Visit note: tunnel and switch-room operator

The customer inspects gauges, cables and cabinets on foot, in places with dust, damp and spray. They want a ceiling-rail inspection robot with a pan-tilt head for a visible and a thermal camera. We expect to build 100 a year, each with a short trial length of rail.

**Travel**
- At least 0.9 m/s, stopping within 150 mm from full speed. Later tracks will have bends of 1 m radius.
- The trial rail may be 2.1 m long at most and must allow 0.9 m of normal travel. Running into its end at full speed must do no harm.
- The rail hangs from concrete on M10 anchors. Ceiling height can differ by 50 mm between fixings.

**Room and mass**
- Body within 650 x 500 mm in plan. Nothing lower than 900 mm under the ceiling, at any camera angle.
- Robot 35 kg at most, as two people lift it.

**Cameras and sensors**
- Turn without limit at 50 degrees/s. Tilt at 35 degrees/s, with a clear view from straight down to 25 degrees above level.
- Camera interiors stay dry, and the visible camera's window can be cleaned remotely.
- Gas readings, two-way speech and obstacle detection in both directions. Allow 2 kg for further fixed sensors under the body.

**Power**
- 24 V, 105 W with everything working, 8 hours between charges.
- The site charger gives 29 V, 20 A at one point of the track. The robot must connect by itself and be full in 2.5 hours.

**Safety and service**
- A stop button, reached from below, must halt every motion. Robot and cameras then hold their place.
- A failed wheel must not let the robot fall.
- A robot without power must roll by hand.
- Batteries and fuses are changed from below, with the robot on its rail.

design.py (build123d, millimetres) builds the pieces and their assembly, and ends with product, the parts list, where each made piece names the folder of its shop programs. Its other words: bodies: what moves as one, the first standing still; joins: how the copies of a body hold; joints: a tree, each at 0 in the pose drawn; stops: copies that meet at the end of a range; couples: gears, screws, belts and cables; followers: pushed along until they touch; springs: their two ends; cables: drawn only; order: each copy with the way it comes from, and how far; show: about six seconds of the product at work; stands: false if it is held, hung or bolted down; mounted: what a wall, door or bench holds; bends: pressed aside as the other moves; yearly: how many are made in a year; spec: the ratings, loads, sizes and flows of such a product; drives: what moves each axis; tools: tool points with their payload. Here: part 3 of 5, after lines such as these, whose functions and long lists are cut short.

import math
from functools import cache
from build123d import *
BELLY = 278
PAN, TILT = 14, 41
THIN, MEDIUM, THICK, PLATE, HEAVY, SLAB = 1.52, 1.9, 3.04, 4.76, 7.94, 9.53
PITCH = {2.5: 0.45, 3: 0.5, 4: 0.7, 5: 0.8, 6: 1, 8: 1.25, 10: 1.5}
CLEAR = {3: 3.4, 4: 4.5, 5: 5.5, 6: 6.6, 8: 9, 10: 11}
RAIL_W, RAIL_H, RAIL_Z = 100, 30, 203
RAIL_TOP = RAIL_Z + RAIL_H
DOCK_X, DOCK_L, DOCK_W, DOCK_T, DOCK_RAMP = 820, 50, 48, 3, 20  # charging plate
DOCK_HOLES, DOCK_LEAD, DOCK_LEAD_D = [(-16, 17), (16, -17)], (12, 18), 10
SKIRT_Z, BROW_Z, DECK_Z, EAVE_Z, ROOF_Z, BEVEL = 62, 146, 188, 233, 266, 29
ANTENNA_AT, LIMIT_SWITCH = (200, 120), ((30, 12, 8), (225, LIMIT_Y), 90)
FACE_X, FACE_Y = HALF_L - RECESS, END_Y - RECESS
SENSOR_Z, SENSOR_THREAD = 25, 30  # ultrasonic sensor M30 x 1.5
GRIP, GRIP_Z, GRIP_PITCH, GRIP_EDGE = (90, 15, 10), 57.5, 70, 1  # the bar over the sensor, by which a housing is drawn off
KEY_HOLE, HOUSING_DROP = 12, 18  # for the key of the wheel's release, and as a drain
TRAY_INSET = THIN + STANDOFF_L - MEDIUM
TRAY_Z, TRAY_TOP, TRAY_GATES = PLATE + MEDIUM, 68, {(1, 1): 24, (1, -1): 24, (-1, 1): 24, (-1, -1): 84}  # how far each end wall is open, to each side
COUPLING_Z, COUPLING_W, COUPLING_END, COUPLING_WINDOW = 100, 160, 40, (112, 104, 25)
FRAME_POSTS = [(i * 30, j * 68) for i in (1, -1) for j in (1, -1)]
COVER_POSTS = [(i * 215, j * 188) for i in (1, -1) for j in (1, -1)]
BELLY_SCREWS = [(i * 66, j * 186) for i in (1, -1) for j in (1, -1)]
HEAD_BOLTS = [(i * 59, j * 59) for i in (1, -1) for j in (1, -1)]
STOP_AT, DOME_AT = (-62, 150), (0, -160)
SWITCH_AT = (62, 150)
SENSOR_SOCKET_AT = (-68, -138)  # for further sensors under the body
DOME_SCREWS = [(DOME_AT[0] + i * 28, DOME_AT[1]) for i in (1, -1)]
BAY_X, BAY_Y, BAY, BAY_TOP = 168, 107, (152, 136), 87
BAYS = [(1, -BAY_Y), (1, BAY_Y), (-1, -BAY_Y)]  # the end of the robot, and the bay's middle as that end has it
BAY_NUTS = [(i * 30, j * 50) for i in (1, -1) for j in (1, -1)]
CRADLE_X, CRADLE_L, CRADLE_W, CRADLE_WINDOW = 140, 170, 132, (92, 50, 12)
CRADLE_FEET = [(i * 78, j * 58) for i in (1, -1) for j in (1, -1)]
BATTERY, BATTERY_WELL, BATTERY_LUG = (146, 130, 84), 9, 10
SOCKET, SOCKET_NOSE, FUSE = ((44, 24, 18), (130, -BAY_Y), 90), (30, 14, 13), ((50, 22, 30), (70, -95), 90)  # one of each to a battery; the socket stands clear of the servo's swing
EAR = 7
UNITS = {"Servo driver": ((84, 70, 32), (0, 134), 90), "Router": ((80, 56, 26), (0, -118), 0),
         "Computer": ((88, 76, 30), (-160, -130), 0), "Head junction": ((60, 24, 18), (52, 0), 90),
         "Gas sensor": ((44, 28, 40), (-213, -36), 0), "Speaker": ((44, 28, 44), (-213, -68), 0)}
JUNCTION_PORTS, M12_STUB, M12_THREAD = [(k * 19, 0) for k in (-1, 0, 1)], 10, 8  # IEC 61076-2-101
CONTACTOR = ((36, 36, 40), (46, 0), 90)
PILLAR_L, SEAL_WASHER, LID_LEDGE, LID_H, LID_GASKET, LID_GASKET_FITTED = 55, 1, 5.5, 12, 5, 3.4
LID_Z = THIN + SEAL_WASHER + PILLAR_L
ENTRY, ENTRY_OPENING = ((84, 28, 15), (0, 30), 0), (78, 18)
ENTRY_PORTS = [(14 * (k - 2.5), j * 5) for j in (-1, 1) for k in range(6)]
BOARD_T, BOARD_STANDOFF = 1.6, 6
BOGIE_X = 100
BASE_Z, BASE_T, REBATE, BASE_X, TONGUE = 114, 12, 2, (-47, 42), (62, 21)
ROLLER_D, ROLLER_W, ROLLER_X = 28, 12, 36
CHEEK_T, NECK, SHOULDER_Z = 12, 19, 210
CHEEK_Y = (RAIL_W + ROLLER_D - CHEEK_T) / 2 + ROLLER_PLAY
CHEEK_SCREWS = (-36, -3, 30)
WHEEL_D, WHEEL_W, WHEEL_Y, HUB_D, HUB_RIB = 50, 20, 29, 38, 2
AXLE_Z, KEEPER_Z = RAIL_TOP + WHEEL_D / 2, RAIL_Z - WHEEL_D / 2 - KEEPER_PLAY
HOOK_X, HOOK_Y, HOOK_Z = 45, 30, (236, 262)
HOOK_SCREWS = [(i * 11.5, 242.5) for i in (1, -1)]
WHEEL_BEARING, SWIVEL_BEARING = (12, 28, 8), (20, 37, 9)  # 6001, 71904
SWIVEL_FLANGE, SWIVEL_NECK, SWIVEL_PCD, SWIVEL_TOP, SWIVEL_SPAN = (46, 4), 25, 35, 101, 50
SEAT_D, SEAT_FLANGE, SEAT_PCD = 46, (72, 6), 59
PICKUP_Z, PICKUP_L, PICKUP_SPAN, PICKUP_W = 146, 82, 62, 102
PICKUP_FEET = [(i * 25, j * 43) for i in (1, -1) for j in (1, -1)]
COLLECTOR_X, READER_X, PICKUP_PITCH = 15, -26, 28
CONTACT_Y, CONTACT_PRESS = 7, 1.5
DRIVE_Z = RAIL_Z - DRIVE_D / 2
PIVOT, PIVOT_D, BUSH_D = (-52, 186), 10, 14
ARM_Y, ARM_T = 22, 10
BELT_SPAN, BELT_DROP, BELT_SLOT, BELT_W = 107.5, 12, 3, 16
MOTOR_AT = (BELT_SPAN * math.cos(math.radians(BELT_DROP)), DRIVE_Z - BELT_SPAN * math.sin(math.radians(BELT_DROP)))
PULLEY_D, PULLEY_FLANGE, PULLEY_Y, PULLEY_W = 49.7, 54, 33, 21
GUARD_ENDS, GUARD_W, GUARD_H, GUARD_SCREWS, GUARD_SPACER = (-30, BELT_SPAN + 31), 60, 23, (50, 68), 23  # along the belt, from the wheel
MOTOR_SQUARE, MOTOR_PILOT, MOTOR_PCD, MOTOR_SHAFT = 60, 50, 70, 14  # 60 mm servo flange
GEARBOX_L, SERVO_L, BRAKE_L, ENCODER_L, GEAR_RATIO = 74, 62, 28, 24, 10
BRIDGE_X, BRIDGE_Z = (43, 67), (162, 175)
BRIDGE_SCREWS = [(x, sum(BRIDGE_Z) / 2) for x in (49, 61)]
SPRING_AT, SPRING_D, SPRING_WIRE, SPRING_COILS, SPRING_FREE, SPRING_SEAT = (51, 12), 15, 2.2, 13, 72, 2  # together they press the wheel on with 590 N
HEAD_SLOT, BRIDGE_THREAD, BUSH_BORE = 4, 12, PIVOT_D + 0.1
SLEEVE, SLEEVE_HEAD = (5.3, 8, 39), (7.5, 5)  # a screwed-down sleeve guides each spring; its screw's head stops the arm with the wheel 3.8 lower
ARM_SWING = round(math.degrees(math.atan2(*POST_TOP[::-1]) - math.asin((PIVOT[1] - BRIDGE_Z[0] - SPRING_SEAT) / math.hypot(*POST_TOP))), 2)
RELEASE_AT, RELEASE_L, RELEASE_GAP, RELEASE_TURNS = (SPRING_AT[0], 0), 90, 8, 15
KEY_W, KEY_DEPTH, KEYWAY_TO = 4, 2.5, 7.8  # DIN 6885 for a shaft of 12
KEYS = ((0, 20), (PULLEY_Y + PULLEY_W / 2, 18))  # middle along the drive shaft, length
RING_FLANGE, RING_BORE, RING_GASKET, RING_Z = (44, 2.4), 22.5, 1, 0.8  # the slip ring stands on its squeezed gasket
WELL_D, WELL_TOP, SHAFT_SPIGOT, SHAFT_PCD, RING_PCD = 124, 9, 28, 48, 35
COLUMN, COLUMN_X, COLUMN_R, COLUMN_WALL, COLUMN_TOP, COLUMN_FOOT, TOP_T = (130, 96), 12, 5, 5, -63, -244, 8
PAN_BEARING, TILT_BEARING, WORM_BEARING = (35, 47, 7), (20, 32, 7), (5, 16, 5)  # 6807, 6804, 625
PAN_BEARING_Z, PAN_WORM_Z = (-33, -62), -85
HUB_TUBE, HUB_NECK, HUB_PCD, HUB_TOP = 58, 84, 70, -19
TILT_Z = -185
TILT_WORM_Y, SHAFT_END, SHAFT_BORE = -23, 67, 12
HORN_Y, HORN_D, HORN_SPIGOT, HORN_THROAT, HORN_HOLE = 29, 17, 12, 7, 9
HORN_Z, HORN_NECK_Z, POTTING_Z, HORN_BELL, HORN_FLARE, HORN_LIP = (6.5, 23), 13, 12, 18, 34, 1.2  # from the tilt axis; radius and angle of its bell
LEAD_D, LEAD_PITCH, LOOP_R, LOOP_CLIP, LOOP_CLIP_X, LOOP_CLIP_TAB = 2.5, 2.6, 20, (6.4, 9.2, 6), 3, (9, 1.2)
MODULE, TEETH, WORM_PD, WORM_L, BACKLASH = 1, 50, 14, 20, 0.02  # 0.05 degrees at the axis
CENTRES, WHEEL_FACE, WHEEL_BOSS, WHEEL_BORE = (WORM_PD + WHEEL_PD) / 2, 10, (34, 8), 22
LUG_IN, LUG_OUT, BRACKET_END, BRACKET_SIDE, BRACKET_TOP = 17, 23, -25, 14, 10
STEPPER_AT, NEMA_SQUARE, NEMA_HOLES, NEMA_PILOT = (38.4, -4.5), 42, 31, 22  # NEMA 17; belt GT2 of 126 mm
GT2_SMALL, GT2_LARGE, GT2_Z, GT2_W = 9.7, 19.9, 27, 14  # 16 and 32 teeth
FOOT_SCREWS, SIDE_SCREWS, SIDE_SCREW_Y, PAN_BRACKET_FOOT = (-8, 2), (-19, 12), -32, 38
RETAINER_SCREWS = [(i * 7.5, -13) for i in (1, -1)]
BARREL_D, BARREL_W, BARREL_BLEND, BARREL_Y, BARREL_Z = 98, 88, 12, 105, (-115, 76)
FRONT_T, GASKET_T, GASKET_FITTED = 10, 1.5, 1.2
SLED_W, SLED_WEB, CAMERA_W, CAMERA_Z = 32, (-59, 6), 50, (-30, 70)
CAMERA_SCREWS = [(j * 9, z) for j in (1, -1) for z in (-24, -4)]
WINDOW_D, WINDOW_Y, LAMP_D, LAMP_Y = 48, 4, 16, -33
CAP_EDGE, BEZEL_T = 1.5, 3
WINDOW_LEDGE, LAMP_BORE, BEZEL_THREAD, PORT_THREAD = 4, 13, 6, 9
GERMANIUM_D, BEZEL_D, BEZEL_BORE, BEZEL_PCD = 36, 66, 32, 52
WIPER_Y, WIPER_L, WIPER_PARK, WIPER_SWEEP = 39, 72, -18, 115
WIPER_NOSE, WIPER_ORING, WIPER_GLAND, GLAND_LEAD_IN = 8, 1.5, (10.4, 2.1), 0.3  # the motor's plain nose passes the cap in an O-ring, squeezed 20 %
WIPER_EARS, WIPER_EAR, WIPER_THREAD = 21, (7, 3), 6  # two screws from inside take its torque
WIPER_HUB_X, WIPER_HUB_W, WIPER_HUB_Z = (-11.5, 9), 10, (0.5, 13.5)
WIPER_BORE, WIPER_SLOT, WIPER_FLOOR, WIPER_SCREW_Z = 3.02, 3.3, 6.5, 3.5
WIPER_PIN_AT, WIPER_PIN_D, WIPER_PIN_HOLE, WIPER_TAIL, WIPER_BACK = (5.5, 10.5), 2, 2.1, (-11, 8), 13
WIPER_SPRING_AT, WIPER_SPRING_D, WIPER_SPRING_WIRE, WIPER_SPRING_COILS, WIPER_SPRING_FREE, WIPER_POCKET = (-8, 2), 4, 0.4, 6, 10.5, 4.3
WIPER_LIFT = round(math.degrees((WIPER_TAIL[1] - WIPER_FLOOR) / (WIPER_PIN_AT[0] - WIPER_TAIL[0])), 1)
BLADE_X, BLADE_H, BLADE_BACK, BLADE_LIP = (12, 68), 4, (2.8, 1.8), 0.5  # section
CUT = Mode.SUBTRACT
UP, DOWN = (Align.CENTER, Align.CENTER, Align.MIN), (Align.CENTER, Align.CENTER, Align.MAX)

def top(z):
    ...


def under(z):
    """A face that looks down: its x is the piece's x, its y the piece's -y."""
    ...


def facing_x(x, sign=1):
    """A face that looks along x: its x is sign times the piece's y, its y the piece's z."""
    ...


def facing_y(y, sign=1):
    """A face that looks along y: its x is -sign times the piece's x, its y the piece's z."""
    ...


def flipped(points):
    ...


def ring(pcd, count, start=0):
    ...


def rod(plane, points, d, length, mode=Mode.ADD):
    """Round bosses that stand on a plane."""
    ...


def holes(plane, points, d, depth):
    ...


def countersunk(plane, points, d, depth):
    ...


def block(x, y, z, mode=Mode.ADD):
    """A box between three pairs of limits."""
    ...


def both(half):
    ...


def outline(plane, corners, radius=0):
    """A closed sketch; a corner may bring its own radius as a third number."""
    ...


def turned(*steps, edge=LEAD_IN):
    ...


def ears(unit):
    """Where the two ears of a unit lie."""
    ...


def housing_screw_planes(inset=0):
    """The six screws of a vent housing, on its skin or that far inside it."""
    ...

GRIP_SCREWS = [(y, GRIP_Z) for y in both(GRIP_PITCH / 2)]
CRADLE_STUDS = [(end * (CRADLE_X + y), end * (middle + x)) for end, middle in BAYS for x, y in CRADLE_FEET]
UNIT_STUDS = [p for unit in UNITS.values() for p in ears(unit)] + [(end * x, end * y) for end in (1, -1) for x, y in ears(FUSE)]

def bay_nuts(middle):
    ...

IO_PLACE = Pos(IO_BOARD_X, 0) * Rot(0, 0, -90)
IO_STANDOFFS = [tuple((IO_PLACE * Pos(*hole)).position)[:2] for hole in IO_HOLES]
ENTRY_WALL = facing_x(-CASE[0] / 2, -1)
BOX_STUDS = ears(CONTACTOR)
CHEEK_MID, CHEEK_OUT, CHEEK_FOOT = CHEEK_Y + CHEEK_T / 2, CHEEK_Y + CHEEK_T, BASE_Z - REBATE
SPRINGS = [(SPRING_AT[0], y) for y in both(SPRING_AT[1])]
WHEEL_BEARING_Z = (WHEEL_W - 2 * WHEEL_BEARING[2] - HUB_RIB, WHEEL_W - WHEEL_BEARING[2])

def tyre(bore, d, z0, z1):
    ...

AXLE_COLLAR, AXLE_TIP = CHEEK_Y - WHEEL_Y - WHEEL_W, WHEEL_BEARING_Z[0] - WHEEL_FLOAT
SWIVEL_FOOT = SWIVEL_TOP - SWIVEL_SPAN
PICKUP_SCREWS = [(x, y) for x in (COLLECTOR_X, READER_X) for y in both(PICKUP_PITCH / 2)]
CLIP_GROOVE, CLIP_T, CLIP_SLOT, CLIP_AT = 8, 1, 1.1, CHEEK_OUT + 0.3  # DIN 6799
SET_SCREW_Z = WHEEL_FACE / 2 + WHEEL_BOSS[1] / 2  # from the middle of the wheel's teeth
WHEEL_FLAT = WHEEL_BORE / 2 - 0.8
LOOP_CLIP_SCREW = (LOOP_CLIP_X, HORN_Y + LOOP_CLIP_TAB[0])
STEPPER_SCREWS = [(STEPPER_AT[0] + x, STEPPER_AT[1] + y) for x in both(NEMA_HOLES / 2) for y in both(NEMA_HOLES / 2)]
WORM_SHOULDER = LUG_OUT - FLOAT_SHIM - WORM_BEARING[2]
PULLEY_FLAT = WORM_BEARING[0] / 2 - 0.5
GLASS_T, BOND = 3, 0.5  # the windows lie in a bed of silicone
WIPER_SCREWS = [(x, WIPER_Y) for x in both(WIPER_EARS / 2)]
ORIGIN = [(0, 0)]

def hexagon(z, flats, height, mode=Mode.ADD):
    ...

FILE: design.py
@cache
def make_bar(size):
    with BuildPart() as bar:
        Box(*size, align=UP)
    return bar.part


@cache
def make_charging_plate():
    """Hangs under z = 0, with a long ramp at each end for the collector's contacts and the drive wheel."""
    with BuildPart() as plate:
        extrude(outline(Plane.XZ, [(-DOCK_L / 2 - DOCK_RAMP, 0), (DOCK_L / 2 + DOCK_RAMP, 0), (DOCK_L / 2, -DOCK_T), (-DOCK_L / 2, -DOCK_T)]), DOCK_W / 2, both=True)
        countersunk(under(-DOCK_T), flipped(DOCK_HOLES), 4, DOCK_T)
    return plate.part


COLLECTOR_H, READER_H, PICKUP_THREAD, DOME_THREAD = 45, 48, 10, 10.5


@cache
def make_collector():
    with BuildPart() as unit:
        block(both(24), both(22), (0, COLLECTOR_H))
        holes(under(0), ring(PICKUP_PITCH, 2, 90), 4, PICKUP_THREAD)
    return unit.part


@cache
def make_collector_contact():
    """A leaf on the collector's top, drawn free: the charging plate presses its crest down."""
    t, crest = 0.8, RAIL_Z - DOCK_T + CONTACT_PRESS - PICKUP_Z
    back = [(-22, COLLECTOR_H + t), (-14, COLLECTOR_H + t), (8, crest), (14, crest), (22, crest - 4)]
    with BuildPart() as leaf:
        extrude(outline(Plane.XZ, back + [(x, z - t) for x, z in back[::-1]]), 4, both=True)
    return leaf.part


@cache
def make_tag_reader():
    with BuildPart() as unit:
        block(both(14), both(21), (0, READER_H))
        fillet(unit.edges().filter_by(Axis.Z), 3)
        block(both(10), both(12), (READER_H - 1, READER_H), CUT)
        holes(under(0), ring(PICKUP_PITCH, 2, 90), 4, PICKUP_THREAD)
    return unit.part


@cache
def make_roller_stud():
    with BuildPart() as stud:
        turned((0, -10), (6, -10), (6, 0), (12, 0, 0), (12, 2, 0), (10, 2), (10, ROLLER_W + 2), (12, ROLLER_W + 2, 0), (12, ROLLER_W + 4), (0, ROLLER_W + 4))
        hexagon(ROLLER_W + 4, 5, -4, CUT)
    return stud.part


@cache
def make_roller_tyre():
    return tyre(10.1, ROLLER_D, 2.1, ROLLER_W + 1.9)


@cache
def make_key(length):
    """Lies along z; its foot is x = 0."""
    with BuildPart() as key:
        with BuildSketch(facing_x(0)):
            SlotOverall(length, KEY_W, rotation=90)
        extrude(amount=KEY_W)
    return key.part


KEY_TOP = {12: 6 - KEY_DEPTH + KEY_W, MOTOR_SHAFT: 9}


@cache
def make_drive_pulley(bore):
    """Its teeth are left off."""
    with BuildPart() as pulley:
        turned((bore, 0), (PULLEY_FLANGE, 0), (PULLEY_FLANGE, 2), (PULLEY_D, 2), (PULLEY_D, PULLEY_W - 2), (PULLEY_FLANGE, PULLEY_W - 2), (PULLEY_FLANGE, PULLEY_W), (bore, PULLEY_W), edge=0)
        block((0, KEY_TOP[bore] + 0.3), both((4 if bore == 12 else 5) / 2), (0, PULLEY_W), CUT)
        holes(facing_x(PULLEY_D / 2), [(0, PULLEY_W / 2)], 4, PULLEY_D / 2)
    return pulley.part


@cache
def make_belt(first, second, span, back, width):
    """Round two pulleys of these diameters, the second at that span along x."""
    lean = math.asin((first - second) / 2 / span)
    with BuildPart() as belt:
        with BuildSketch():
            for more, mode in ((back, Mode.ADD), (0, CUT)):
                a, b = first / 2 + more, second / 2 + more
                p, q = (a * math.sin(lean), a * math.cos(lean)), (span + b * math.sin(lean), b * math.cos(lean))
                with BuildLine():
                    Line(p, q)
                    ThreePointArc(q, (span + b, 0), (q[0], -q[1]))
                    Line((q[0], -q[1]), (p[0], -p[1]))
                    ThreePointArc((p[0], -p[1]), (-a, 0), p)
                make_face(mode=mode)
        extrude(amount=width)
    return belt.part


def motor_body(z0, z1, square, corner):
    with BuildSketch(top(z0)) as sketch:
        Rectangle(square, square)
        chamfer(sketch.vertices(), corner)
    extrude(sketch.sketch, z1 - z0)


MOTOR_HOLES = ring(MOTOR_PCD, 4, 45)


@cache
def make_gearbox_case():
    with BuildPart() as case:
        motor_body(-15, 0, MOTOR_SQUARE, 2)
        motor_body(-GEARBOX_L, -GEARBOX_L + 22, MOTOR_SQUARE, 2)
        rod(under(0), ORIGIN, MOTOR_SQUARE - 1, GEARBOX_L)
        rod(top(0), ORIGIN, MOTOR_PILOT, 3)
        holes(top(3), ORIGIN, 17.1, 7)
        holes(top(-4), ORIGIN, 41, 46.1)
        holes(top(-4), ORIGIN, 31, GEARBOX_L)
        holes(under(-GEARBOX_L), ORIGIN, MOTOR_PILOT, 4)
        for face in (top(0), under(-GEARBOX_L)):
            holes(face, MOTOR_HOLES, 5, 12)
    return case.part


@cache
def make_gearbox_output():
    end = PULLEY_Y + PULLEY_W - ARM_Y
    with BuildPart() as shaft:
        turned((0, -30), (40.9, -30), (40.9, -4.1), (17, -4.1), (17, 4), (MOTOR_SHAFT, 4), (MOTOR_SHAFT, end), (0, end))
        block((0, KEY_TOP[MOTOR_SHAFT]), both(2.5), (end - 20, end - 2))
    return shaft.part


@cache
def make_gearbox_input():
    with BuildPart() as sun:
        turned((MOTOR_SHAFT, -GEARBOX_L + 6), (30, -GEARBOX_L + 6), (30, -50), (40.9, -50), (40.9, -40), (10, -40), (10, -30.1), (0, -30.1), (0, -GEARBOX_L + 30), (MOTOR_SHAFT, -GEARBOX_L + 30))
        block((0, KEY_TOP[MOTOR_SHAFT] + 0.3), both(2.5), (-GEARBOX_L, -GEARBOX_L + 30), CUT)
    return sun.part


@cache
def make_servo_case():
    """Flange, stator, brake and encoder cap, with the sockets for power and encoder on -x."""
    with BuildPart() as case:
        motor_body(-8, 0, MOTOR_SQUARE, 2)
        motor_body(-SERVO_L, -8, MOTOR_SQUARE, 17)
        rod(under(-SERVO_L), ORIGIN, 58, BRAKE_L)
        rod(under(-SERVO_L - BRAKE_L), ORIGIN, 48, ENCODER_L)
        rod(top(0), ORIGIN, MOTOR_PILOT, 3)
        for z in (-45, -SERVO_L - BRAKE_L / 2):
            block((-36, 0), both(8), (z - 8, z + 8))
        holes(top(0), MOTOR_HOLES, CLEAR[5], 8)
        holes(top(3), ORIGIN, MOTOR_SHAFT + 0.1, SERVO_L + BRAKE_L)
        holes(top(-12), ORIGIN, 31, 42)
    return case.part


@cache
def make_servo_rotor():
    with BuildPart() as rotor:
        end = -SERVO_L - BRAKE_L + 4
        turned((0, end), (MOTOR_SHAFT, end), (MOTOR_SHAFT, -53.9), (30, -53.9), (30, -12.1), (MOTOR_SHAFT, -12.1), (MOTOR_SHAFT, 29), (0, 29))
        block((0, KEY_TOP[MOTOR_SHAFT]), both(2.5), (8, 27))
    return rotor.part


STEPPER_L, STEPPER_HOLES = 40, [(x, y) for x in both(NEMA_HOLES / 2) for y in both(NEMA_HOLES / 2)]


@cache
def make_stepper_case():
    with BuildPart() as case:
        motor_body(-STEPPER_L, 0, NEMA_SQUARE, 4)
        motor_body(-STEPPER_L - 12, -STEPPER_L, NEMA_SQUARE - 4, 8)
        rod(top(0), ORIGIN, NEMA_PILOT, 2)
        holes(top(0), STEPPER_HOLES, 3, 5)
        holes(top(2), ORIGIN, 5.1, STEPPER_L + 6)
        holes(top(-8), ORIGIN, 26, 24)
    return case.part


@cache
def make_stepper_rotor():
    end = GT2_Z + GT2_W - LUG_IN
    with BuildPart() as rotor:
        turned((0, -STEPPER_L - 3), (5, -STEPPER_L - 3), (5, -31.9), (25.6, -31.9), (25.6, -8.1), (5, -8.1), (5, end), (0, end))
        block((PULLEY_FLAT, 3), both(3), (end - 15, end), CUT)
    return rotor.part


GT2_SCREW_Z = GT2_W - 2.5


@cache
def make_gt2_pulley(d):
    """Its teeth are left off."""
    with BuildPart() as pulley:
        turned((5, 0), (d + 3.5, 0), (d + 3.5, 1), (d, 1), (d, 8), (d + 3.5, 8), (d + 3.5, 9), (13, 9), (13, GT2_W), (5, GT2_W), edge=0)
        holes(facing_x(6.5), [(0, GT2_SCREW_Z)], 3, 6.5)
    return pulley.part


@cache
def make_slip_ring():
    """Capsule of 22 mm with its flange on z = 0; the rotor's leads leave at its lower end."""
    with BuildPart() as capsule:
        d, t = RING_FLANGE
        turned((0, -39), (22, -39), (22, 0), (d, 0), (d, t), (12, t), (12, 5), (0, 5), edge=0)
        holes(top(t), ring(RING_PCD, 3), CLEAR[3], t)
        holes(under(-39), ORIGIN, 8.1, 30)
        holes(under(-34), ORIGIN, 14.1, 25)
    return capsule.part


@cache
def make_slip_ring_rotor():
    with BuildPart() as rotor:
        turned((0, -46), (8, -46), (8, -33.9), (14, -33.9), (14, -9.1), (0, -9.1))
    return rotor.part


@cache
def make_zoom_camera():
    with BuildPart() as camera:
        block(both(CAMERA_W / 2), (WINDOW_Y - 28, WINDOW_Y + 28), (CAMERA_Z[0], CAMERA_Z[1] - 16))
        chamfer(camera.edges().filter_by(Axis.Z), 3)
        rod(top(CAMERA_Z[1] - 16), [(0, WINDOW_Y)], 46, 20)
        holes(top(CAMERA_Z[1] + 4), [(0, WINDOW_Y)], 40, 2)
        block(both(20), (WINDOW_Y - 20, WINDOW_Y + 20), (CAMERA_Z[0] - 16, CAMERA_Z[0]))
        holes(facing_x(CAMERA_W / 2), CAMERA_SCREWS, 3, 6)
    return camera.part


@cache
def make_thermal_camera():
    with BuildPart() as camera:
        block(both(CAMERA_W / 2), both(CAMERA_W / 2), (CAMERA_Z[0], 20))
        chamfer(camera.edges().filter_by(Axis.Z), 3)
        turned((0, 20), (34, 20), (34, 45), (42, 50), (42, CAMERA_Z[1] + 4), (32, CAMERA_Z[1] + 4), (32, CAMERA_Z[1] + 2), (0, CAMERA_Z[1] + 2))
        block(both(20), both(20), (CAMERA_Z[0] - 16, CAMERA_Z[0]))
        holes(facing_x(CAMERA_W / 2), CAMERA_SCREWS, 3, 6)
    return camera.part

@cache
def make_lamp():
    with BuildPart() as lamp:
        turned((0, -14), (LAMP_BORE - 0.2, -14), (LAMP_BORE - 0.2, 0), (LAMP_D - 0.2, 0), (LAMP_D - 0.2, GLASS_T), (0, GLASS_T), edge=0.3)
    return lamp.part


WIPER_MOTOR_L = 38


@cache
def make_wiper_motor():
    with BuildPart() as motor:
        with BuildSketch():
            SlotCenterToCenter(WIPER_EARS, WIPER_EAR[0])
            with Locations(*ring(WIPER_EARS, 2)):
                Circle(CLEAR[3] / 2, mode=CUT)
            Circle(WIPER_NOSE / 2, mode=CUT)
        extrude(amount=-WIPER_EAR[1])
        turned((0, -WIPER_MOTOR_L), (12, -WIPER_MOTOR_L), (12, 0, 0), (WIPER_NOSE, 0), (WIPER_NOSE, FRONT_T), (3.1, FRONT_T, 0), (3.1, -4), (6.1, -4, 0), (6.1, -10), (0, -10))
    return motor.part


@cache
def make_o_ring(bore, cord):
    with BuildPart() as o_ring:
        Torus((bore + cord) / 2, cord / 2)
    return o_ring.part


@cache
def make_potting():
    with BuildPart() as resin:
        rod(top(HORN_Z[0]), ORIGIN, HORN_THROAT, POTTING_Z - HORN_Z[0])
        holes(top(POTTING_Z), [(x, y) for x in both(LEAD_PITCH / 2) for y in both(LEAD_PITCH / 2)], LEAD_D, POTTING_Z - HORN_Z[0])
    return resin.part


@cache
def make_loop_clip():
    """Its tab lies on z = 0, with the screw's hole at the origin; the leads pass along x."""
    (bore, d, width), (reach, t) = LOOP_CLIP, LOOP_CLIP_TAB
    with BuildPart() as clip:
        block(both(width / 2), (0, reach), (0, t))
        rod(top(0), ORIGIN, width, t)
        rod(facing_x(-width / 2), [(reach, d / 2)], d, width)
        holes(facing_x(width / 2), [(reach, d / 2)], bore, width)
        holes(top(t), ORIGIN, CLEAR[3], t)
    return clip.part


@cache
def make_wiper_shaft():
    end = FRONT_T + WIPER_FLOOR - 0.2
    with BuildPart() as shaft:
        turned((0, -9.9), (6, -9.9), (6, -4.1), (3, -4.1), (3, end), (0, end), edge=0.2)
        block(both(2), (-2, -1), (FRONT_T + WIPER_HUB_Z[0], end), CUT)
    return shaft.part


@cache
def make_wiper_blade():
    """A back that is bonded under the arm, and a thin lip that trails on the glass."""
    half = [(BLADE_BACK[0] / 2, BLADE_H), (BLADE_BACK[0] / 2, BLADE_H - BLADE_BACK[1]), (BLADE_LIP / 2, BLADE_H - BLADE_BACK[1]), (BLADE_LIP / 2, 0)]
    with BuildPart() as blade:
        extrude(outline(facing_x(BLADE_X[0]), half + [(-y, z) for y, z in half[::-1]]), BLADE_X[1] - BLADE_X[0], dir=(1, 0, 0))
    return blade.part


SENSOR_L, SENSOR_THREAD_L = 80, 55
PLUG_L, PLUG_ARM, PLUG_ARM_Z = 20, 22, 14


@cache
def make_ultrasonic_sensor():
    neck = M12_STUB - SENSOR_L
    with BuildPart() as sensor:
        turned((0, -SENSOR_L), (12, -SENSOR_L), (12, neck), (24, neck), (24, -SENSOR_THREAD_L), (SENSOR_THREAD, -SENSOR_THREAD_L), (SENSOR_THREAD, 0), (40, 0, 0), (40, 12, 1.5), (31, 12), (31, 15, 1), (0, 15))
    return sensor.part


@cache
def make_m12_plug():
    """Angled: its cable leaves along +y."""
    with BuildPart() as plug:
        turned((12, 0), (15, 0), (15, PLUG_L, 2), (0, PLUG_L), (0, M12_THREAD), (12, M12_THREAD), edge=0)
        rod(facing_y(0), [(0, PLUG_ARM_Z)], 9, PLUG_ARM)
    return plug.part


@cache
def make_breather():
    with BuildPart() as breather:
        hexagon(0, 13, 3)
        turned((0, -6), (8, -6), (8, 3), (12, 3, 0), (12, 7, 1), (0, 7))
    return breather.part


@cache
def make_dome_camera():
    """z points down from the belly."""
    with BuildPart() as dome:
        with BuildSketch(Plane.XZ):
            with BuildLine():
                Polyline((0, 47), (0, 0), (39, 0), (39, 7))
                TangentArc((39, 7), (32, 14), tangent=(0, 1))
                Polyline((32, 14), (24, 15), (24, 23))
                TangentArc((24, 23), (0, 47), tangent=(0, 1))
            make_face()
        revolve(axis=Axis.Z)
        holes(under(0), [(x - DOME_AT[0], 0) for x, _ in DOME_SCREWS], 4, DOME_THREAD)
    return dome.part


PANEL_DEPTH, SWITCH_D, SWITCH_OUT = 44, 40, 7
SWITCH_NECK = SWITCH_OUT + TRAY_Z


@cache
def make_stop_button():
    with BuildPart() as button:
        turned((0, -PANEL_DEPTH), (21, -PANEL_DEPTH), (21, -18), (22, -18), (22, 0), (27, 0), (27, 3), (0, 3), edge=0.4)
        turned((0, 3), (16, 3), (16, 7), (28, 7), (28, 12), (23, 15), (12, 16.5), (0, 17), edge=0)
    return button.part


@cache
def make_main_switch():
    """z = 0 is the end of its neck; its body stands on the tray."""
    with BuildPart() as switch:
        turned((0, -SWITCH_NECK - 40), (SWITCH_D, -SWITCH_NECK - 40, 2), (SWITCH_D, -SWITCH_NECK), (22, -SWITCH_NECK), (22, 0), (0, 0))
        block(both(10), both(3), (0, 10))
    return switch.part


@cache
def make_belly_socket():
    """Drawn with its cap on; z points down from the belly."""
    with BuildPart() as socket:
        turned((0, -12), (16, -12), (16, 0), (22, 0, 0), (22, 3), (16, 3), (16, 11), (0, 11))
    return socket.part


@cache
def make_antenna():
    with BuildPart() as antenna:
        turned((0, -12), (12, -12), (12, 0), (48, 0, 0), (48, 8, 0), (38, 13), (0, 14))
    return antenna.part


@cache
def make_battery():
    """Its top is z = 0. Four wells take its screws from below, and it plugs into its socket as it goes up."""
    length, width, depth = SOCKET_NOSE
    with BuildPart() as battery:
        Box(*BATTERY, align=DOWN)
        fillet(battery.edges().filter_by(Axis.Z), 6)
        chamfer(battery.faces().sort_by(Axis.Z)[-1].edges(), 2)
        holes(top(0), BAY_NUTS, CLEAR[4], BATTERY_LUG)
        holes(top(-BATTERY_LUG), BAY_NUTS, BATTERY_WELL, BATTERY[2])
        with Locations((SOCKET[1][0] - BAY_X, 0)):
            Box(width + 0.6, length + 0.6, depth, align=DOWN, mode=CUT)
    return battery.part


@cache
def make_unit(size, ribs=0):
    """A case with an ear at each end, and ribs or grille slots in its top."""
    length, width, height = size
    with BuildPart() as unit:
        Box(*size, align=UP)
        fillet(unit.edges().filter_by(Axis.Z), 2)
        with BuildSketch():
            SlotCenterToCenter(length + 2 * EAR, 11)
        extrude(amount=2)
        holes(top(2), ring(length + 2 * EAR, 2), CLEAR[4], 2)
        if ribs:
            with Locations((0, 0, height)), GridLocations(0, (width - 4) / ribs, 1, ribs):
                Box(length - 8, (width - 4) / ribs / 2, 6, mode=CUT)
    return unit.part


@cache
def make_battery_socket():
    with BuildPart() as socket:
        add(make_unit(SOCKET[0]))
        Box(*SOCKET_NOSE, align=DOWN)
        chamfer(socket.faces().sort_by(Axis.Z)[0].edges(), 2)
    return socket.part


@cache
def make_head_junction():
    size = UNITS["Head junction"][0]
    with BuildPart() as junction:
        add(make_unit(size))
        rod(top(size[2]), JUNCTION_PORTS, 12, M12_STUB)
    return junction.part


@cache
def make_entry_frame():
    with BuildPart() as frame:
        add(make_unit(ENTRY[0]))
        holes(top(ENTRY[0][2]), ENTRY_PORTS, 4.2, ENTRY[0][2])
    return frame.part


@cache
def make_disc(d, z0, z1):
    with BuildPart() as disc:
        rod(top(z0), ORIGIN, d, z1 - z0)
    return disc.part


# ------------------------------------------------------------------ where each copy stands, and how it gets there
PLACES, BODIES, JOINS, JOINTS, COUPLES = {}, {"track": []}, [], [], []
SCREW_NAMES = {"ISO4762": "Cap screw", "ISO7380": "Button screw", "ISO10642": "Countersunk screw", "ISO4026": "Set screw"}
OUT, IN = (0, 0, 1), (0, 0, -1)

CARRIAGE = Pos(0, 0, BELLY)
DRIVE_BOGIE, IDLE_BOGIE = CARRIAGE * Pos(-BOGIE_X, 0, 0) * Rot(0, 0, 180), CARRIAGE * Pos(BOGIE_X, 0, 0)
PANNED = CARRIAGE * Rot(0, 0, PAN)
TILTED = PANNED * Pos(0, 0, TILT_Z) * Rot(0, -TILT, 0)
BARRELS = {s: TILTED * Plane((0, s * BARREL_Y, 0), (0, s, 0), (-1, 0, 0)).location for s in (-1, 1)}
WORM_DRIVES = {"pan": PANNED * Plane((CENTRES, 0, PAN_WORM_Z), (0, 0, -1), (0, 1, 0)).location,
               "tilt": PANNED * Plane((0, TILT_WORM_Y, TILT_Z - CENTRES), (0, 1, 0), (1, 0, 0)).location}
CASE_FLOOR = CARRIAGE * under(BAY_TOP).location * Pos(BAY_X, -BAY_Y)


def point(frame, *xyz):
    return [round(v, 4) for v in (frame * Pos(*xyz)).position]


def way(frame, direction):
    return [round(v, 6) for v in (frame * Pos(*direction)).position - frame.position]


def on(frame, plane, points=ORIGIN):
    """Places on a face, z out of it."""
    return [frame * plane.location * Pos(*p) for p in points]


def copy(name, body, place):
    PLACES.setdefault(name, []).append(place)
    BODIES.setdefault(body, []).append(f"{name}-{len(PLACES[name])}")
    return last(name)


def last(name):
    return f"{name}-{len(PLACES[name])}"


def put(name, body, places, direction=OUT, travel=30, join=None):
    """Steps that bring copies in along a direction of their own. join: (other copy, how)."""
    steps = {}
    for place in places if isinstance(places, list) else [places]:
        steps.setdefault(tuple(way(place, direction)), []).append(copy(name, body, place))
        if join:
            JOINS.append([last(name), *join])
    return [{"put": names, "from": list(d), "travel": travel} for d, names in steps.items()]


def put_unit(parts, place, direction=OUT, travel=30):
    """The parts of one bought unit, as (name, body), in one step."""
    return [{"put": [copy(name, body, place) for name, body in parts], "from": way(place, direction), "travel": travel}]


def screws(standard, d, length, body, places, travel=0, lock="thread lock"):
    """The robot shakes and hangs overhead, so every screw is locked. Thread lock also seals those that pass a wall; it would crack ABS and PC, which get a nylon patch."""
    return put(f"{SCREW_NAMES[standard]} M{d}x{length}, {lock}", body, places, travel=travel or length + 8)


def sealing_screws(d, length, body, places):
    """For plain holes through an outer wall: an O-ring lies under the head."""
    return put(f"Sealing screw M{d}x{length}, thread lock", body, places, travel=length + 8)


def bearing(name, inner, outer, place, direction, housing, travel=30):
    steps = put_unit([(f"{name} inner", inner), (f"{name} outer", outer)], place, direction, travel)
    JOINS.append([last(f"{name} outer"), housing, "press"])
    return steps


def group(name, steps, frame, direction, travel):
    return [{"group": name, "steps": steps}, {"put": [f"@{name}"], "from": way(frame, direction), "travel": travel}]


def hinge(name, carrier, place, **more):
    JOINTS.append({"name": name, "type": "hinge", "on": carrier, "moves": name, "at": point(place, 0, 0, 0), "axis": way(place, OUT), **more})


def cast_on(name, body, place, hub):
    return put(name, body, place, travel=50, join=(hub, "overmould"))


def axle_end(bogie, face):
    return put("Axle washer", bogie, face) + screws("ISO7380", 5, 10, bogie, face * Pos(0, 0, 1.2))


def load_wheel(name, bogie, frame, side, z):
    place = frame * facing_y(side * WHEEL_Y, side).location * Pos(0, z)
    hinge(name, bogie, place)
    steps = put("Wheel hub", name, place) + cast_on("Wheel tyre", name, place, last("Wheel hub"))
    for at, direction in zip(WHEEL_BEARING_Z, (IN, OUT)):
        steps += bearing("Wheel bearing", bogie, name, place * Pos(0, 0, at), direction, last("Wheel hub"))
    steps += put("Wheel axle", bogie, place * Pos(0, 0, CHEEK_Y - WHEEL_Y)) + axle_end(bogie, place * under(AXLE_TIP).location)
    if z > RAIL_TOP:
        COUPLES.append({"follows": name, "drive": "travel", "between": [last("Wheel tyre"), "Rail-1"], "friction": True})
    return group(name, steps, place, IN, 20) + axle_end(bogie, place * Pos(0, 0, CHEEK_OUT - WHEEL_Y))


def cheek(bogie, frame, side, keeper):
    label = f"{bogie} {'left' if side > 0 else 'right'}"
    steps = put("Bogie cheek", bogie, frame * facing_y(side * CHEEK_MID, -1).location)
    for k, place in enumerate(on(frame, top(SHOULDER_Z), [(x, side * CHEEK_MID) for x in both(ROLLER_X)]), 1):
        steps += put_unit([("Side roller stud", bogie), ("Side roller", name := f"{label} roller {k}")], place, travel=16)
        hinge(name, bogie, place)
    steps += load_wheel(f"{label} wheel", bogie, frame, side, AXLE_Z)
    if keeper:
        steps += load_wheel(f"{label} keeper", bogie, frame, side, KEEPER_Z)
    outside = facing_y(side * CHEEK_OUT, side)
    steps += put("Safety hook", bogie, on(frame, outside, [(0, sum(HOOK_Z) / 2)]), travel=50) + screws("ISO4762", 5, 14, bogie, on(frame, outside.offset(THICK), HOOK_SCREWS))
    return group(f"{label} cheek", steps, frame, (0, side, 0), 60) + screws("ISO4762", 5, 16, bogie, on(frame, under(BASE_Z - BASE_T + 5.5), [(x, -side * CHEEK_MID) for x in CHEEK_SCREWS]))


def across(x, z, y=0):
    """A frame on the drive bogie whose z runs across the rail."""
    return DRIVE_BOGIE * Plane((x, y, z), (1, 0, 0), (0, 1, 0)).location


def drive_arm():
    arm, wheel, output, rotor = "drive arm", "drive wheel", "gearbox output", "servo rotor"
    axle, gearbox, width = across(0, DRIVE_Z), across(*MOTOR_AT, ARM_Y), WHEEL_BEARING[2]
    servo, key_foot = gearbox * Pos(0, 0, -GEARBOX_L), WHEEL_BEARING[0] / 2 - KEY_DEPTH
    hinge(arm, "drive bogie", across(*PIVOT), range=[0, ARM_SWING])
    for name, place in ((wheel, axle), (output, gearbox), (rotor, servo)):
        hinge(name, arm, place)
    rings = [("Wheel bearing inner", wheel), ("Wheel bearing outer", arm)]
    steps = put("Drive shaft", wheel, axle) + put_unit(rings, axle * Pos(0, 0, -ARM_Y - width), travel=95)
    JOINS.append([last("Wheel bearing inner"), "Drive shaft-1", "press"])
    steps += put("Wheel key", wheel, axle * Pos(key_foot, 0, KEYS[0][0]), (1, 0, 0))
    steps += group("drive wheel", put("Drive hub", wheel, axle) + cast_on("Drive tyre", wheel, axle, "Drive hub-1"), axle, OUT, 85)
    steps += put_unit(rings, axle * Pos(0, 0, ARM_Y), travel=40)
    JOINS.append([last("Wheel bearing inner"), "Drive shaft-1", "press"])
    steps += put("Spring bridge", arm, DRIVE_BOGIE)
    for name, s in (("Arm plate", -1), ("Motor plate", 1)):
        steps += put(name, arm, DRIVE_BOGIE * facing_y(s * ARM_Y, -1).location, (0, 0, -s), 45)
        steps += screws("ISO4762", 5, 14, arm, on(DRIVE_BOGIE, facing_y(s * (ARM_Y + ARM_T - 5.5), s), [(-s * x, z) for x, z in BRIDGE_SCREWS]))
        steps += put("Pivot bush", arm, on(DRIVE_BOGIE, facing_y(s * (ARM_Y + ARM_T), s), [(-s * PIVOT[0], PIVOT[1])]), join=(last(name), "press"))
    unit = put_unit([("Gearbox", arm), ("Gearbox output", output), ("Gearbox input", rotor)], gearbox)
    unit += put_unit([("Servo motor", arm), ("Servo rotor", rotor)], servo, IN, 40) + screws("ISO4762", 5, 16, arm, on(servo, under(-8), MOTOR_HOLES))
    steps += group("gear motor", unit, gearbox, IN, 45) + screws("ISO4762", 5, 16, arm, on(gearbox, top(ARM_T - HEAD_SLOT), MOTOR_HOLES))
    steps += put("Pulley key", wheel, axle * Pos(key_foot, 0, KEYS[1][0]), (1, 0, 0))
    for name, body, place, bore in (("Wheel pulley", wheel, across(0, DRIVE_Z, PULLEY_Y), 12), ("Motor pulley", output, across(*MOTOR_AT, PULLEY_Y), MOTOR_SHAFT)):
        steps += put(name, body, place) + screws("ISO4026", 4, 8, body, on(place, facing_x(KEY_TOP[bore] + 8), [(0, PULLEY_W / 2)]))
    steps += [{"put": [copy("Drive belt", arm, across(0, DRIVE_Z, PULLEY_Y + (PULLEY_W - BELT_W) / 2) * Rot(0, 0, BELT_DROP))], "in_place": "wound"}]  # an endless belt, slipped on with the gearbox slack
    posts, guard = [(s, 0) for s in GUARD_SCREWS], across(0, DRIVE_Z, ARM_Y + ARM_T) * Rot(0, 0, BELT_DROP)
    steps += put("Guard spacer", arm, on(guard, top(0), posts)) + put("Belt guard", arm, on(guard, under(GUARD_SPACER + THIN)), IN)
    steps += screws("ISO7380", 4, 8, arm, on(guard, top(GUARD_SPACER + THIN), posts))
    COUPLES.extend([{"follows": wheel, "drive": "travel", "between": ["Drive tyre-1", "Rail-1"], "friction": True},
                    {"follows": output, "drive": wheel, "between": ["Motor pulley-1", "Wheel pulley-1"], "belt": "Drive belt-1"},
                    {"follows": rotor, "drive": output, "ratio": GEAR_RATIO, "between": ["Gearbox input-1", "Gearbox output-1"], "unit": True}])
    return group(arm, steps, DRIVE_BOGIE, OUT, 70)


def pickups(body):
    bracket = IDLE_BOGIE * Pos(0, 0, BASE_Z) * Rot(0, 0, 90)
    steps = put("Pickup bracket", body, bracket)
    unit = put("Charging collector", body, collector := IDLE_BOGIE * Pos(COLLECTOR_X, 0, PICKUP_Z))
    unit[0]["put"] += [copy("Collector contact", body, collector * Pos(0, y)) for y in both(CONTACT_Y)]
    steps += unit + put("Tag reader", body, IDLE_BOGIE * Pos(READER_X, 0, PICKUP_Z))
    steps += screws("ISO7380", 4, 10, body, on(IDLE_BOGIE, under(PICKUP_Z - THIN), PICKUP_SCREWS), lock="nylon patch")
    return group("pickups", steps, IDLE_BOGIE, OUT, 20) + screws("ISO7380", 4, 8, body, on(IDLE_BOGIE, top(BASE_Z + THIN), PICKUP_FEET))


def release():
    name, place = "release", DRIVE_BOGIE * under(BASE_Z - BASE_T).location * Pos(*RELEASE_AT)
    JOINTS.append({"name": name, "type": "screw", "on": "drive bogie", "moves": name, "at": point(place, 0, 0, 0), "axis": way(place, OUT), "pitch": PITCH[6], "range": [0, 360 * RELEASE_TURNS]})
    return (put("Release screw, nylon patch", name, place, travel=RELEASE_L + 8)
            + put("Release nut, thread lock", name, on(DRIVE_BOGIE, top(BRIDGE_Z[1] + RELEASE_GAP), [RELEASE_AT]), travel=15, join=(last("Release screw, nylon patch"), "glue")))


def bogie(name, frame):
    driven = frame is DRIVE_BOGIE
    hinge(name, "carriage", frame * Pos(0, 0, SWIVEL_TOP), range=[-15, 15])  # free, and steered by the rail: 6 degrees on a bend of 1 m; only straight rail is drawn
    steps = put("Bogie base", name, frame * Pos(0, 0, BASE_Z)) + put("Swivel shaft", name, frame, travel=SWIVEL_SPAN + 30)
    steps += screws("ISO10642", 4, 16, name, on(frame, top(BASE_Z + SWIVEL_FLANGE[1]), ring(SWIVEL_PCD, 4, 45)))
    if driven:
        seats = on(frame, top(BASE_Z - SPRING_SEAT), SPRINGS)
        steps += put("Spring sleeve", name, seats) + screws("ISO4762", 5, 50, name, [at * Pos(0, 0, SLEEVE[2]) for at in seats])
        steps += put("Drive spring", name, seats, travel=60) + drive_arm() + release()
    else:
        steps += pickups(name)
    steps += cheek(name, frame, 1, not driven) + cheek(name, frame, -1, not driven)
    if driven:
        steps += put("Pivot pin", name, across(*PIVOT), travel=155)
        steps += put("E-clip", name, [across(*PIVOT, y) * Rot(0, 0, 90) for y in (CLIP_AT + 0.05, -CLIP_AT - 0.05 - CLIP_T)], (-1, 0, 0), 20)
    housing, bearings = put("Swivel housing", "carriage", frame), []
    for z, direction in ((SWIVEL_TOP - SWIVEL_BEARING[2], OUT), (SWIVEL_FOOT, IN)):
        bearings.append(bearing("Swivel bearing", name, "carriage", frame * Pos(0, 0, z), direction, last("Swivel housing")))
        JOINS.append([last("Swivel bearing inner"), last("Swivel shaft"), "press"])
    upper, lower = bearings  # the lower one follows the shaft, so that a tube can back the upper one's inner ring
    return (group(f"{name} seat", housing + upper, frame, IN, 20) + screws("ISO4762", 5, 14, "carriage", on(frame, under(COUPLING_Z - SLAB - SEAT_FLANGE[1]), ring(SEAT_PCD, 4, 45)))
            + group(name, steps, frame, OUT, SWIVEL_SPAN + 20) + lower + put("Swivel locknut", name, on(frame, under(SWIVEL_FOOT))))


def eared(name, unit, face):
    """A unit on two studs."""
    return put(name, "carriage", face * Pos(*unit[1]) * Rot(0, 0, unit[2])) + put("Lock nut M4", "carriage", on(face, top(2), ears(unit)))


def control_box():
    body, pressed, entry = "carriage", ("Control box-1", "press"), CASE_FLOOR * ENTRY_WALL.location
    steps = put("Control box", body, CASE_FLOOR)
    steps += put("Stud", body, on(CASE_FLOOR, top(0), BOX_STUDS) + on(entry, top(-THIN), ears(ENTRY)), IN, 15, pressed)
    steps += put("Board standoff", body, on(CASE_FLOOR, top(0), IO_STANDOFFS), IN, join=pressed)
    steps += eared("Entry frame", ENTRY, entry) + eared("Contactor", CONTACTOR, CASE_FLOOR * Pos(0, 0, THIN))
    steps += put("IO board", body, CASE_FLOOR * IO_PLACE * Pos(0, 0, BOARD_STANDOFF), travel=60) + screws("ISO7380", 3, 6, body, on(CASE_FLOOR, top(BOARD_STANDOFF + BOARD_T), IO_STANDOFFS))
    steps = group("control box", steps, CASE_FLOOR, OUT, 85) + put("Sealing washer", body, on(CASE_FLOOR, top(THIN), BAY_NUTS), travel=65)
    return steps + put("Box pillar", body, on(CASE_FLOOR, top(THIN + SEAL_WASHER), BAY_NUTS), travel=65)


ENDS = [CARRIAGE, CARRIAGE * Rot(0, 0, 180)]


def cradle(end, middle):
    body, place, roof = "carriage", end * Pos(CRADLE_X, middle, TRAY_Z) * Rot(0, 0, 90), top(BAY_TOP + MEDIUM)
    steps = put("Cradle", body, place)
    pressed = (last("Cradle"), "press")
    steps += put("Clinch nut M4", body, on(end, roof, bay_nuts(middle)), join=pressed)
    if middle < 0:
        steps += put("Stud", body, on(end, top(BAY_TOP), ears(SOCKET)), IN, join=pressed) + eared("Battery socket", SOCKET, end * roof.location)
    else:
        steps += control_box()
    return group(f"cradle {len(PLACES['Cradle'])}", steps, CARRIAGE, OUT, 90) + put("Lock nut M4", body, on(place, top(MEDIUM), CRADLE_FEET))


def cover():
    """It comes off upward, for work on the running gear: the robot is then rolled off the rail's end."""
    body, steps = "carriage", []
    steps += put("Side panel", body, ENDS, (0, 1, 0)) + put("End panel", body, ENDS, (1, 0, 0), 130) + put("Pod cap", body, ENDS, OUT, 60) + put("Edge bead", body, ENDS, (0, 1, 0), 180)
    for k in (1, 2):  # TIG, dressed flush before coating
        JOINS.extend([f"Side panel-{k}", other, "weld"] for other in ("End panel-1", "End panel-2", f"Pod cap-{k}", f"Edge bead-{k}"))
        JOINS.extend([f"Pod cap-{k}", f"End panel-{n}", "weld"] for n in (1, 2))
    for k, end in enumerate(ENDS, 1):
        steps += put("Antenna", body, on(end, top(DECK_Z), [ANTENNA_AT])) + put("Antenna nut", body, on(end, under(DECK_Z - THIN), flipped([ANTENNA_AT])))
        steps += put("Short stud", body, on(end, top(DECK_Z - THIN), ears(LIMIT_SWITCH)), IN, join=(f"End panel-{k}", "press")) + eared("Limit switch", LIMIT_SWITCH, end * Pos(0, 0, DECK_Z))
    return group("cover", steps, CARRIAGE, OUT, 300) + screws("ISO7380", 5, 10, body, on(CARRIAGE, top(DECK_Z), COVER_POSTS))


def carriage():
    body, pressed = "carriage", ("Tray-1", "press")
    steps = put("Tray", body, CARRIAGE)
    steps += put("Stud", body, on(CARRIAGE, top(PLATE), CRADLE_STUDS + UNIT_STUDS), IN, join=pressed)
    steps += put("Clinch nut M4", body, on(CARRIAGE, top(TRAY_Z), BELLY_SCREWS), join=pressed) + put("Clinch nut M6", body, on(CARRIAGE, top(TRAY_Z), HEAD_BOLTS), join=pressed)
    steps += put("Housing standoff", body, [end * p.location for end in ENDS for p in housing_screw_planes(TRAY_INSET + MEDIUM)], IN, 14, pressed)
    steps += put("Belly plate", body, CARRIAGE, IN) + screws("ISO7380", 4, 10, body, on(CARRIAGE, under(0), BELLY_SCREWS))
    steps += put("Frame post", body, on(CARRIAGE, top(TRAY_Z), FRAME_POSTS)) + screws("ISO10642", 5, 20, body, on(CARRIAGE, under(0), FRAME_POSTS))
    steps += put("Belly socket", body, on(CARRIAGE, under(0), flipped([SENSOR_SOCKET_AT]))) + put("Socket nut", body, on(CARRIAGE, top(TRAY_Z), [SENSOR_SOCKET_AT]))
    steps += put("Stop button", body, on(CARRIAGE, under(0), flipped([STOP_AT])), travel=50) + put("Panel nut", body, on(CARRIAGE, top(PLATE), [STOP_AT]), travel=45)
    steps += put("Main switch", body, on(CARRIAGE, under(-SWITCH_OUT), flipped([SWITCH_AT])), IN) + put("Panel nut", body, on(CARRIAGE, under(0), flipped([SWITCH_AT])))
    steps += put("Dome camera", body, on(CARRIAGE, under(0), flipped([DOME_AT]))) + screws("ISO7380", 4, 16, body, on(CARRIAGE, top(TRAY_Z), DOME_SCREWS), lock="nylon patch")
    for name, unit in UNITS.items():
        steps += eared(name, unit, CARRIAGE * Pos(0, 0, TRAY_Z))
    for end in ENDS:
        steps += eared("Fuse holder", FUSE, end * Pos(0, 0, TRAY_Z))
    for end, middle in BAYS:
        steps += cradle(ENDS[end < 0], middle)
    steps += put("Cover post", body, on(CARRIAGE, top(TRAY_Z), COVER_POSTS)) + screws("ISO7380", 5, 10, body, on(CARRIAGE, under(PLATE), COVER_POSTS))
    gear = put("Coupling plate", body, CARRIAGE * Pos(0, 0, COUPLING_Z - SLAB)) + bogie("drive bogie", DRIVE_BOGIE) + bogie("idle bogie", IDLE_BOGIE)
    return steps + group("running gear", gear, CARRIAGE, OUT, 130) + screws("ISO10642", 5, 20, body, on(CARRIAGE, top(COUPLING_Z), FRAME_POSTS))


def underside():
    """What is reached from below with the robot on its rail: a housing drops and draws off on the slack of its sensor's lead, whose plug then lies open and is unscrewed.
    That bares a battery, the fuse behind it and the control box's lid."""
    body, steps = "carriage", []
    for battery in [end * Pos(BAY_X, -BAY_Y, BAY_TOP) for end in ENDS]:
        steps += put("Battery", body, battery, IN, BATTERY[2] + 10) + screws("ISO7380", 4, 16, body, on(battery, under(-BATTERY_LUG), BAY_NUTS), BATTERY[2], "nylon patch")
    lid = put("Box lid", body, on(CASE_FLOOR, top(LID_Z))) + put("Lid gasket", body, on(CASE_FLOOR, under(LID_Z)), join=("Box lid-1", "glue"))
    steps += group("box lid", lid, CASE_FLOOR, OUT, 50) + put("Sealing washer", body, on(CASE_FLOOR, top(LID_Z + THIN), BAY_NUTS))
    steps += screws("ISO7380", 4, 8, body, on(CASE_FLOOR, top(LID_Z + THIN + SEAL_WASHER), BAY_NUTS))
    for k, end in enumerate(ENDS, 1):
        outside, inner = facing_x(FACE_X), facing_x(FACE_X - THIN, -1)
        housing = put("Vent housing", body, end) + put("Clinch nut M4", body, on(end, inner, GRIP_SCREWS), join=(last("Vent housing"), "press"))
        housing += put("Grip bar", body, on(end, outside, [(0, GRIP_Z)])) + screws("ISO7380", 4, 10, body, on(end, outside.offset(GRIP[2] - 4.5), GRIP_SCREWS))
        housing += put("Ultrasonic sensor", body, on(end, outside, [(0, SENSOR_Z)]), travel=SENSOR_L + 10)
        housing += put("Sensor nut", body, on(end, inner, [(0, SENSOR_Z)]), travel=SENSOR_L + 10)
        housing += put("Plug M12", body, on(end, facing_x(FACE_X - SENSOR_L + M12_THREAD, -1), [(0, SENSOR_Z)]))
        steps += [{"group": f"housing {k}", "steps": housing}, {"put": [f"@housing {k}"], "path": [[0, 0, -HOUSING_DROP], way(end, (190, 0, 0))]}]
        steps += screws("ISO7380", 4, 8, body, [end * p.location for p in housing_screw_planes()])
    return steps


def worm_drive(axis, wheel_place, wheel):
    """The bracket with its worm, motor and belt."""
    frame, worm, rotor, width = WORM_DRIVES[axis], f"{axis} worm", f"{axis} rotor", WORM_BEARING[2]
    _, y, z = way(frame.inverse() * wheel_place, (1, 0, 0))
    spun = frame * Rot(0, 0, 90 - TEETH * math.degrees(math.atan2(z, -y)))  # its groove takes the wheel's tooth
    motor = frame * Pos(*STEPPER_AT, LUG_IN)
    hinge(worm, "column", frame)
    hinge(rotor, "column", motor)
    first = put("Pan worm bracket" if axis == "pan" else "Worm bracket", "column", frame)
    shaft = put("Worm", worm, spun)
    shaft += put("Float shim", worm, frame * Pos(0, 0, WORM_SHOULDER))
    for z, direction in ((-LUG_IN - width, IN), (LUG_OUT - width, OUT)):
        shaft += put_unit([("Worm bearing inner", worm), ("Worm bearing outer", "column")], frame * Pos(0, 0, z), direction)
        JOINS.append([last("Worm bearing inner"), last("Worm"), "press"])
    first += group(worm, shaft, frame, OUT, 50) + put("Bearing retainer", "column", frame * Pos(0, 0, LUG_OUT)) + screws("ISO7380", 3, 8, "column", on(frame, top(LUG_OUT + THICK), RETAINER_SCREWS))
    second = put_unit([("Stepper motor", "column"), ("Stepper rotor", rotor)], motor, IN) + screws("ISO4762", 3, 10, "column", on(frame, top(LUG_OUT), STEPPER_SCREWS))
    for name, body, place in (("Worm pulley", worm, spun * Pos(0, 0, GT2_Z)), ("Stepper pulley", rotor, frame * Pos(*STEPPER_AT, GT2_Z))):
        second += put(name, body, place, travel=20) + screws("ISO4026", 3, 4, body, on(place, facing_x(PULLEY_FLAT + 4), [(0, GT2_SCREW_Z)]))
    second += [{"put": [copy("Head belt", "column", frame * Pos(0, 0, GT2_Z + 1.5) * Rot(0, 0, math.degrees(math.atan2(*STEPPER_AT[::-1]))))], "in_place": "wound"}]  # endless too
    COUPLES.extend([{"follows": worm, "drive": axis, "ratio": TEETH, "between": [last("Worm"), wheel]},
                    {"follows": rotor, "drive": worm, "between": [last("Stepper pulley"), last("Worm pulley")], "belt": last("Head belt")}])
    return first + second


def worm_wheel(body, place, direction, travel):
    return put("Worm wheel", body, place, direction, travel) + screws("ISO4026", 4, 6, body, on(place, facing_x(WHEEL_FLAT + 6), [(0, SET_SCREW_Z)]))

def pan_unit():
    """The shaft is pressed into the upper bearing while a tube through the hub backs its inner ring. The lower one follows under a flat ring, on both its rings at once."""
    body, plate_under, wheel = "column", COLUMN_TOP - TOP_T, CARRIAGE * Pos(0, 0, PAN_WORM_Z)
    upper, lower = (PANNED * Pos(0, 0, z) for z in PAN_BEARING_Z)
    steps = put("Pan hub", body, PANNED) + bearing("Pan bearing", "carriage", body, upper, OUT, "Pan hub-1")
    steps += put("Pan seal", body, PANNED * Pos(0, 0, HUB_TOP - 5), join=("Pan hub-1", "press"))
    steps += put("Pan shaft", "carriage", CARRIAGE, travel=80, join=(last("Pan bearing inner"), "press"))
    steps += bearing("Pan bearing", "carriage", body, lower, IN, "Pan hub-1", 40)
    JOINS.append([last("Pan bearing inner"), "Pan shaft-1", "press"])
    steps += put("Pan locknut", "carriage", on(CARRIAGE, under(PAN_BEARING_Z[1])), travel=35)
    steps += put("Column top", body, PANNED * Pos(0, 0, COLUMN_TOP), IN, 35) + screws("ISO10642", 4, 16, body, on(PANNED, under(plate_under), ring(HUB_PCD, 6)))
    steps += worm_wheel("carriage", wheel, IN, 25)
    steps += group("pan bracket", worm_drive("pan", wheel, last("Worm wheel")), PANNED, (1, 0, 0), 70)
    steps += screws("ISO4762", 5, 35, body, on(WORM_DRIVES["pan"], facing_x(BRACKET_SIDE), [(SIDE_SCREW_Y, z) for z in SIDE_SCREWS]))
    clip = PANNED * under(plate_under).location * Pos(*flipped([LOOP_CLIP_SCREW])[0])
    return steps + put("Loop clip", body, clip, (0, -1, 0), 20) + screws("ISO7380", 3, 8, body, clip * Pos(0, 0, LOOP_CLIP_TAB[1]))


FRONT_Z = BARREL_Z[1] + GASKET_FITTED
WIPER = BARRELS[-1] * Pos(0, WIPER_Y, FRONT_Z) * Rot(0, 0, WIPER_PARK)


def camera_cap(body, place):
    bedded, motor = ("Camera cap-1", "glue"), place * Pos(0, WIPER_Y)
    hinge("wiper", body, WIPER, range=[-WIPER_SWEEP, 0])
    steps = put("Camera cap", body, place) + put("Camera window", body, place * Pos(0, WINDOW_Y, FRONT_T - GLASS_T), join=bedded) + put("Lamp", body, place * Pos(0, LAMP_Y, FRONT_T - GLASS_T), join=bedded)
    steps += put("Wiper O-ring", body, motor * Pos(0, 0, WIPER_GLAND[1] / 2), IN)
    steps += [{"put": [copy("Wiper motor", body, motor), copy("Wiper shaft", "wiper", WIPER)], "from": way(motor, IN), "travel": 30}]
    return steps + screws("ISO7380", 3, 8, body, on(place, under(-WIPER_EAR[1]), flipped(WIPER_SCREWS)), WIPER_MOTOR_L + 10)


def wiper():
    hub, arm, face = "wiper", "wiper lift", WIPER * Pos(0, 0, FRONT_T)
    flat = face * facing_y(0, -1).location
    hinge(arm, hub, flat * Pos(*WIPER_PIN_AT), range=[0, WIPER_LIFT])
    steps = put("Wiper hub", hub, face) + put("Wiper spring", hub, face * Pos(WIPER_SPRING_AT[0], 0, WIPER_SPRING_AT[1]), travel=15)
    steps += put("Wiper arm", arm, flat, (0, 1, 0), 15) + put("Wiper pin", hub, flat * Pos(*WIPER_PIN_AT, -WIPER_HUB_W / 2), travel=15, join=("Wiper hub-1", "press"))
    steps += put("Wiper blade", arm, face, IN, join=("Wiper arm-1", "glue"))
    return group(hub, steps, face, OUT, 15) + screws("ISO4026", 2.5, 4, hub, on(face, facing_y(-WIPER_HUB_W / 2, -1), [(0, WIPER_SCREW_Z)]))


def thermal_cap(body, place):
    steps = put("Thermal cap", body, place) + put("Germanium window", body, place * Pos(0, 0, FRONT_T - GLASS_T - BOND), join=("Thermal cap-1", "glue"))
    return steps + put("Window bezel", body, place * Pos(0, 0, FRONT_T)) + screws("ISO10642", 3, 8, body, on(place, top(FRONT_T + BEZEL_T), ring(BEZEL_PCD, 3, 90)))
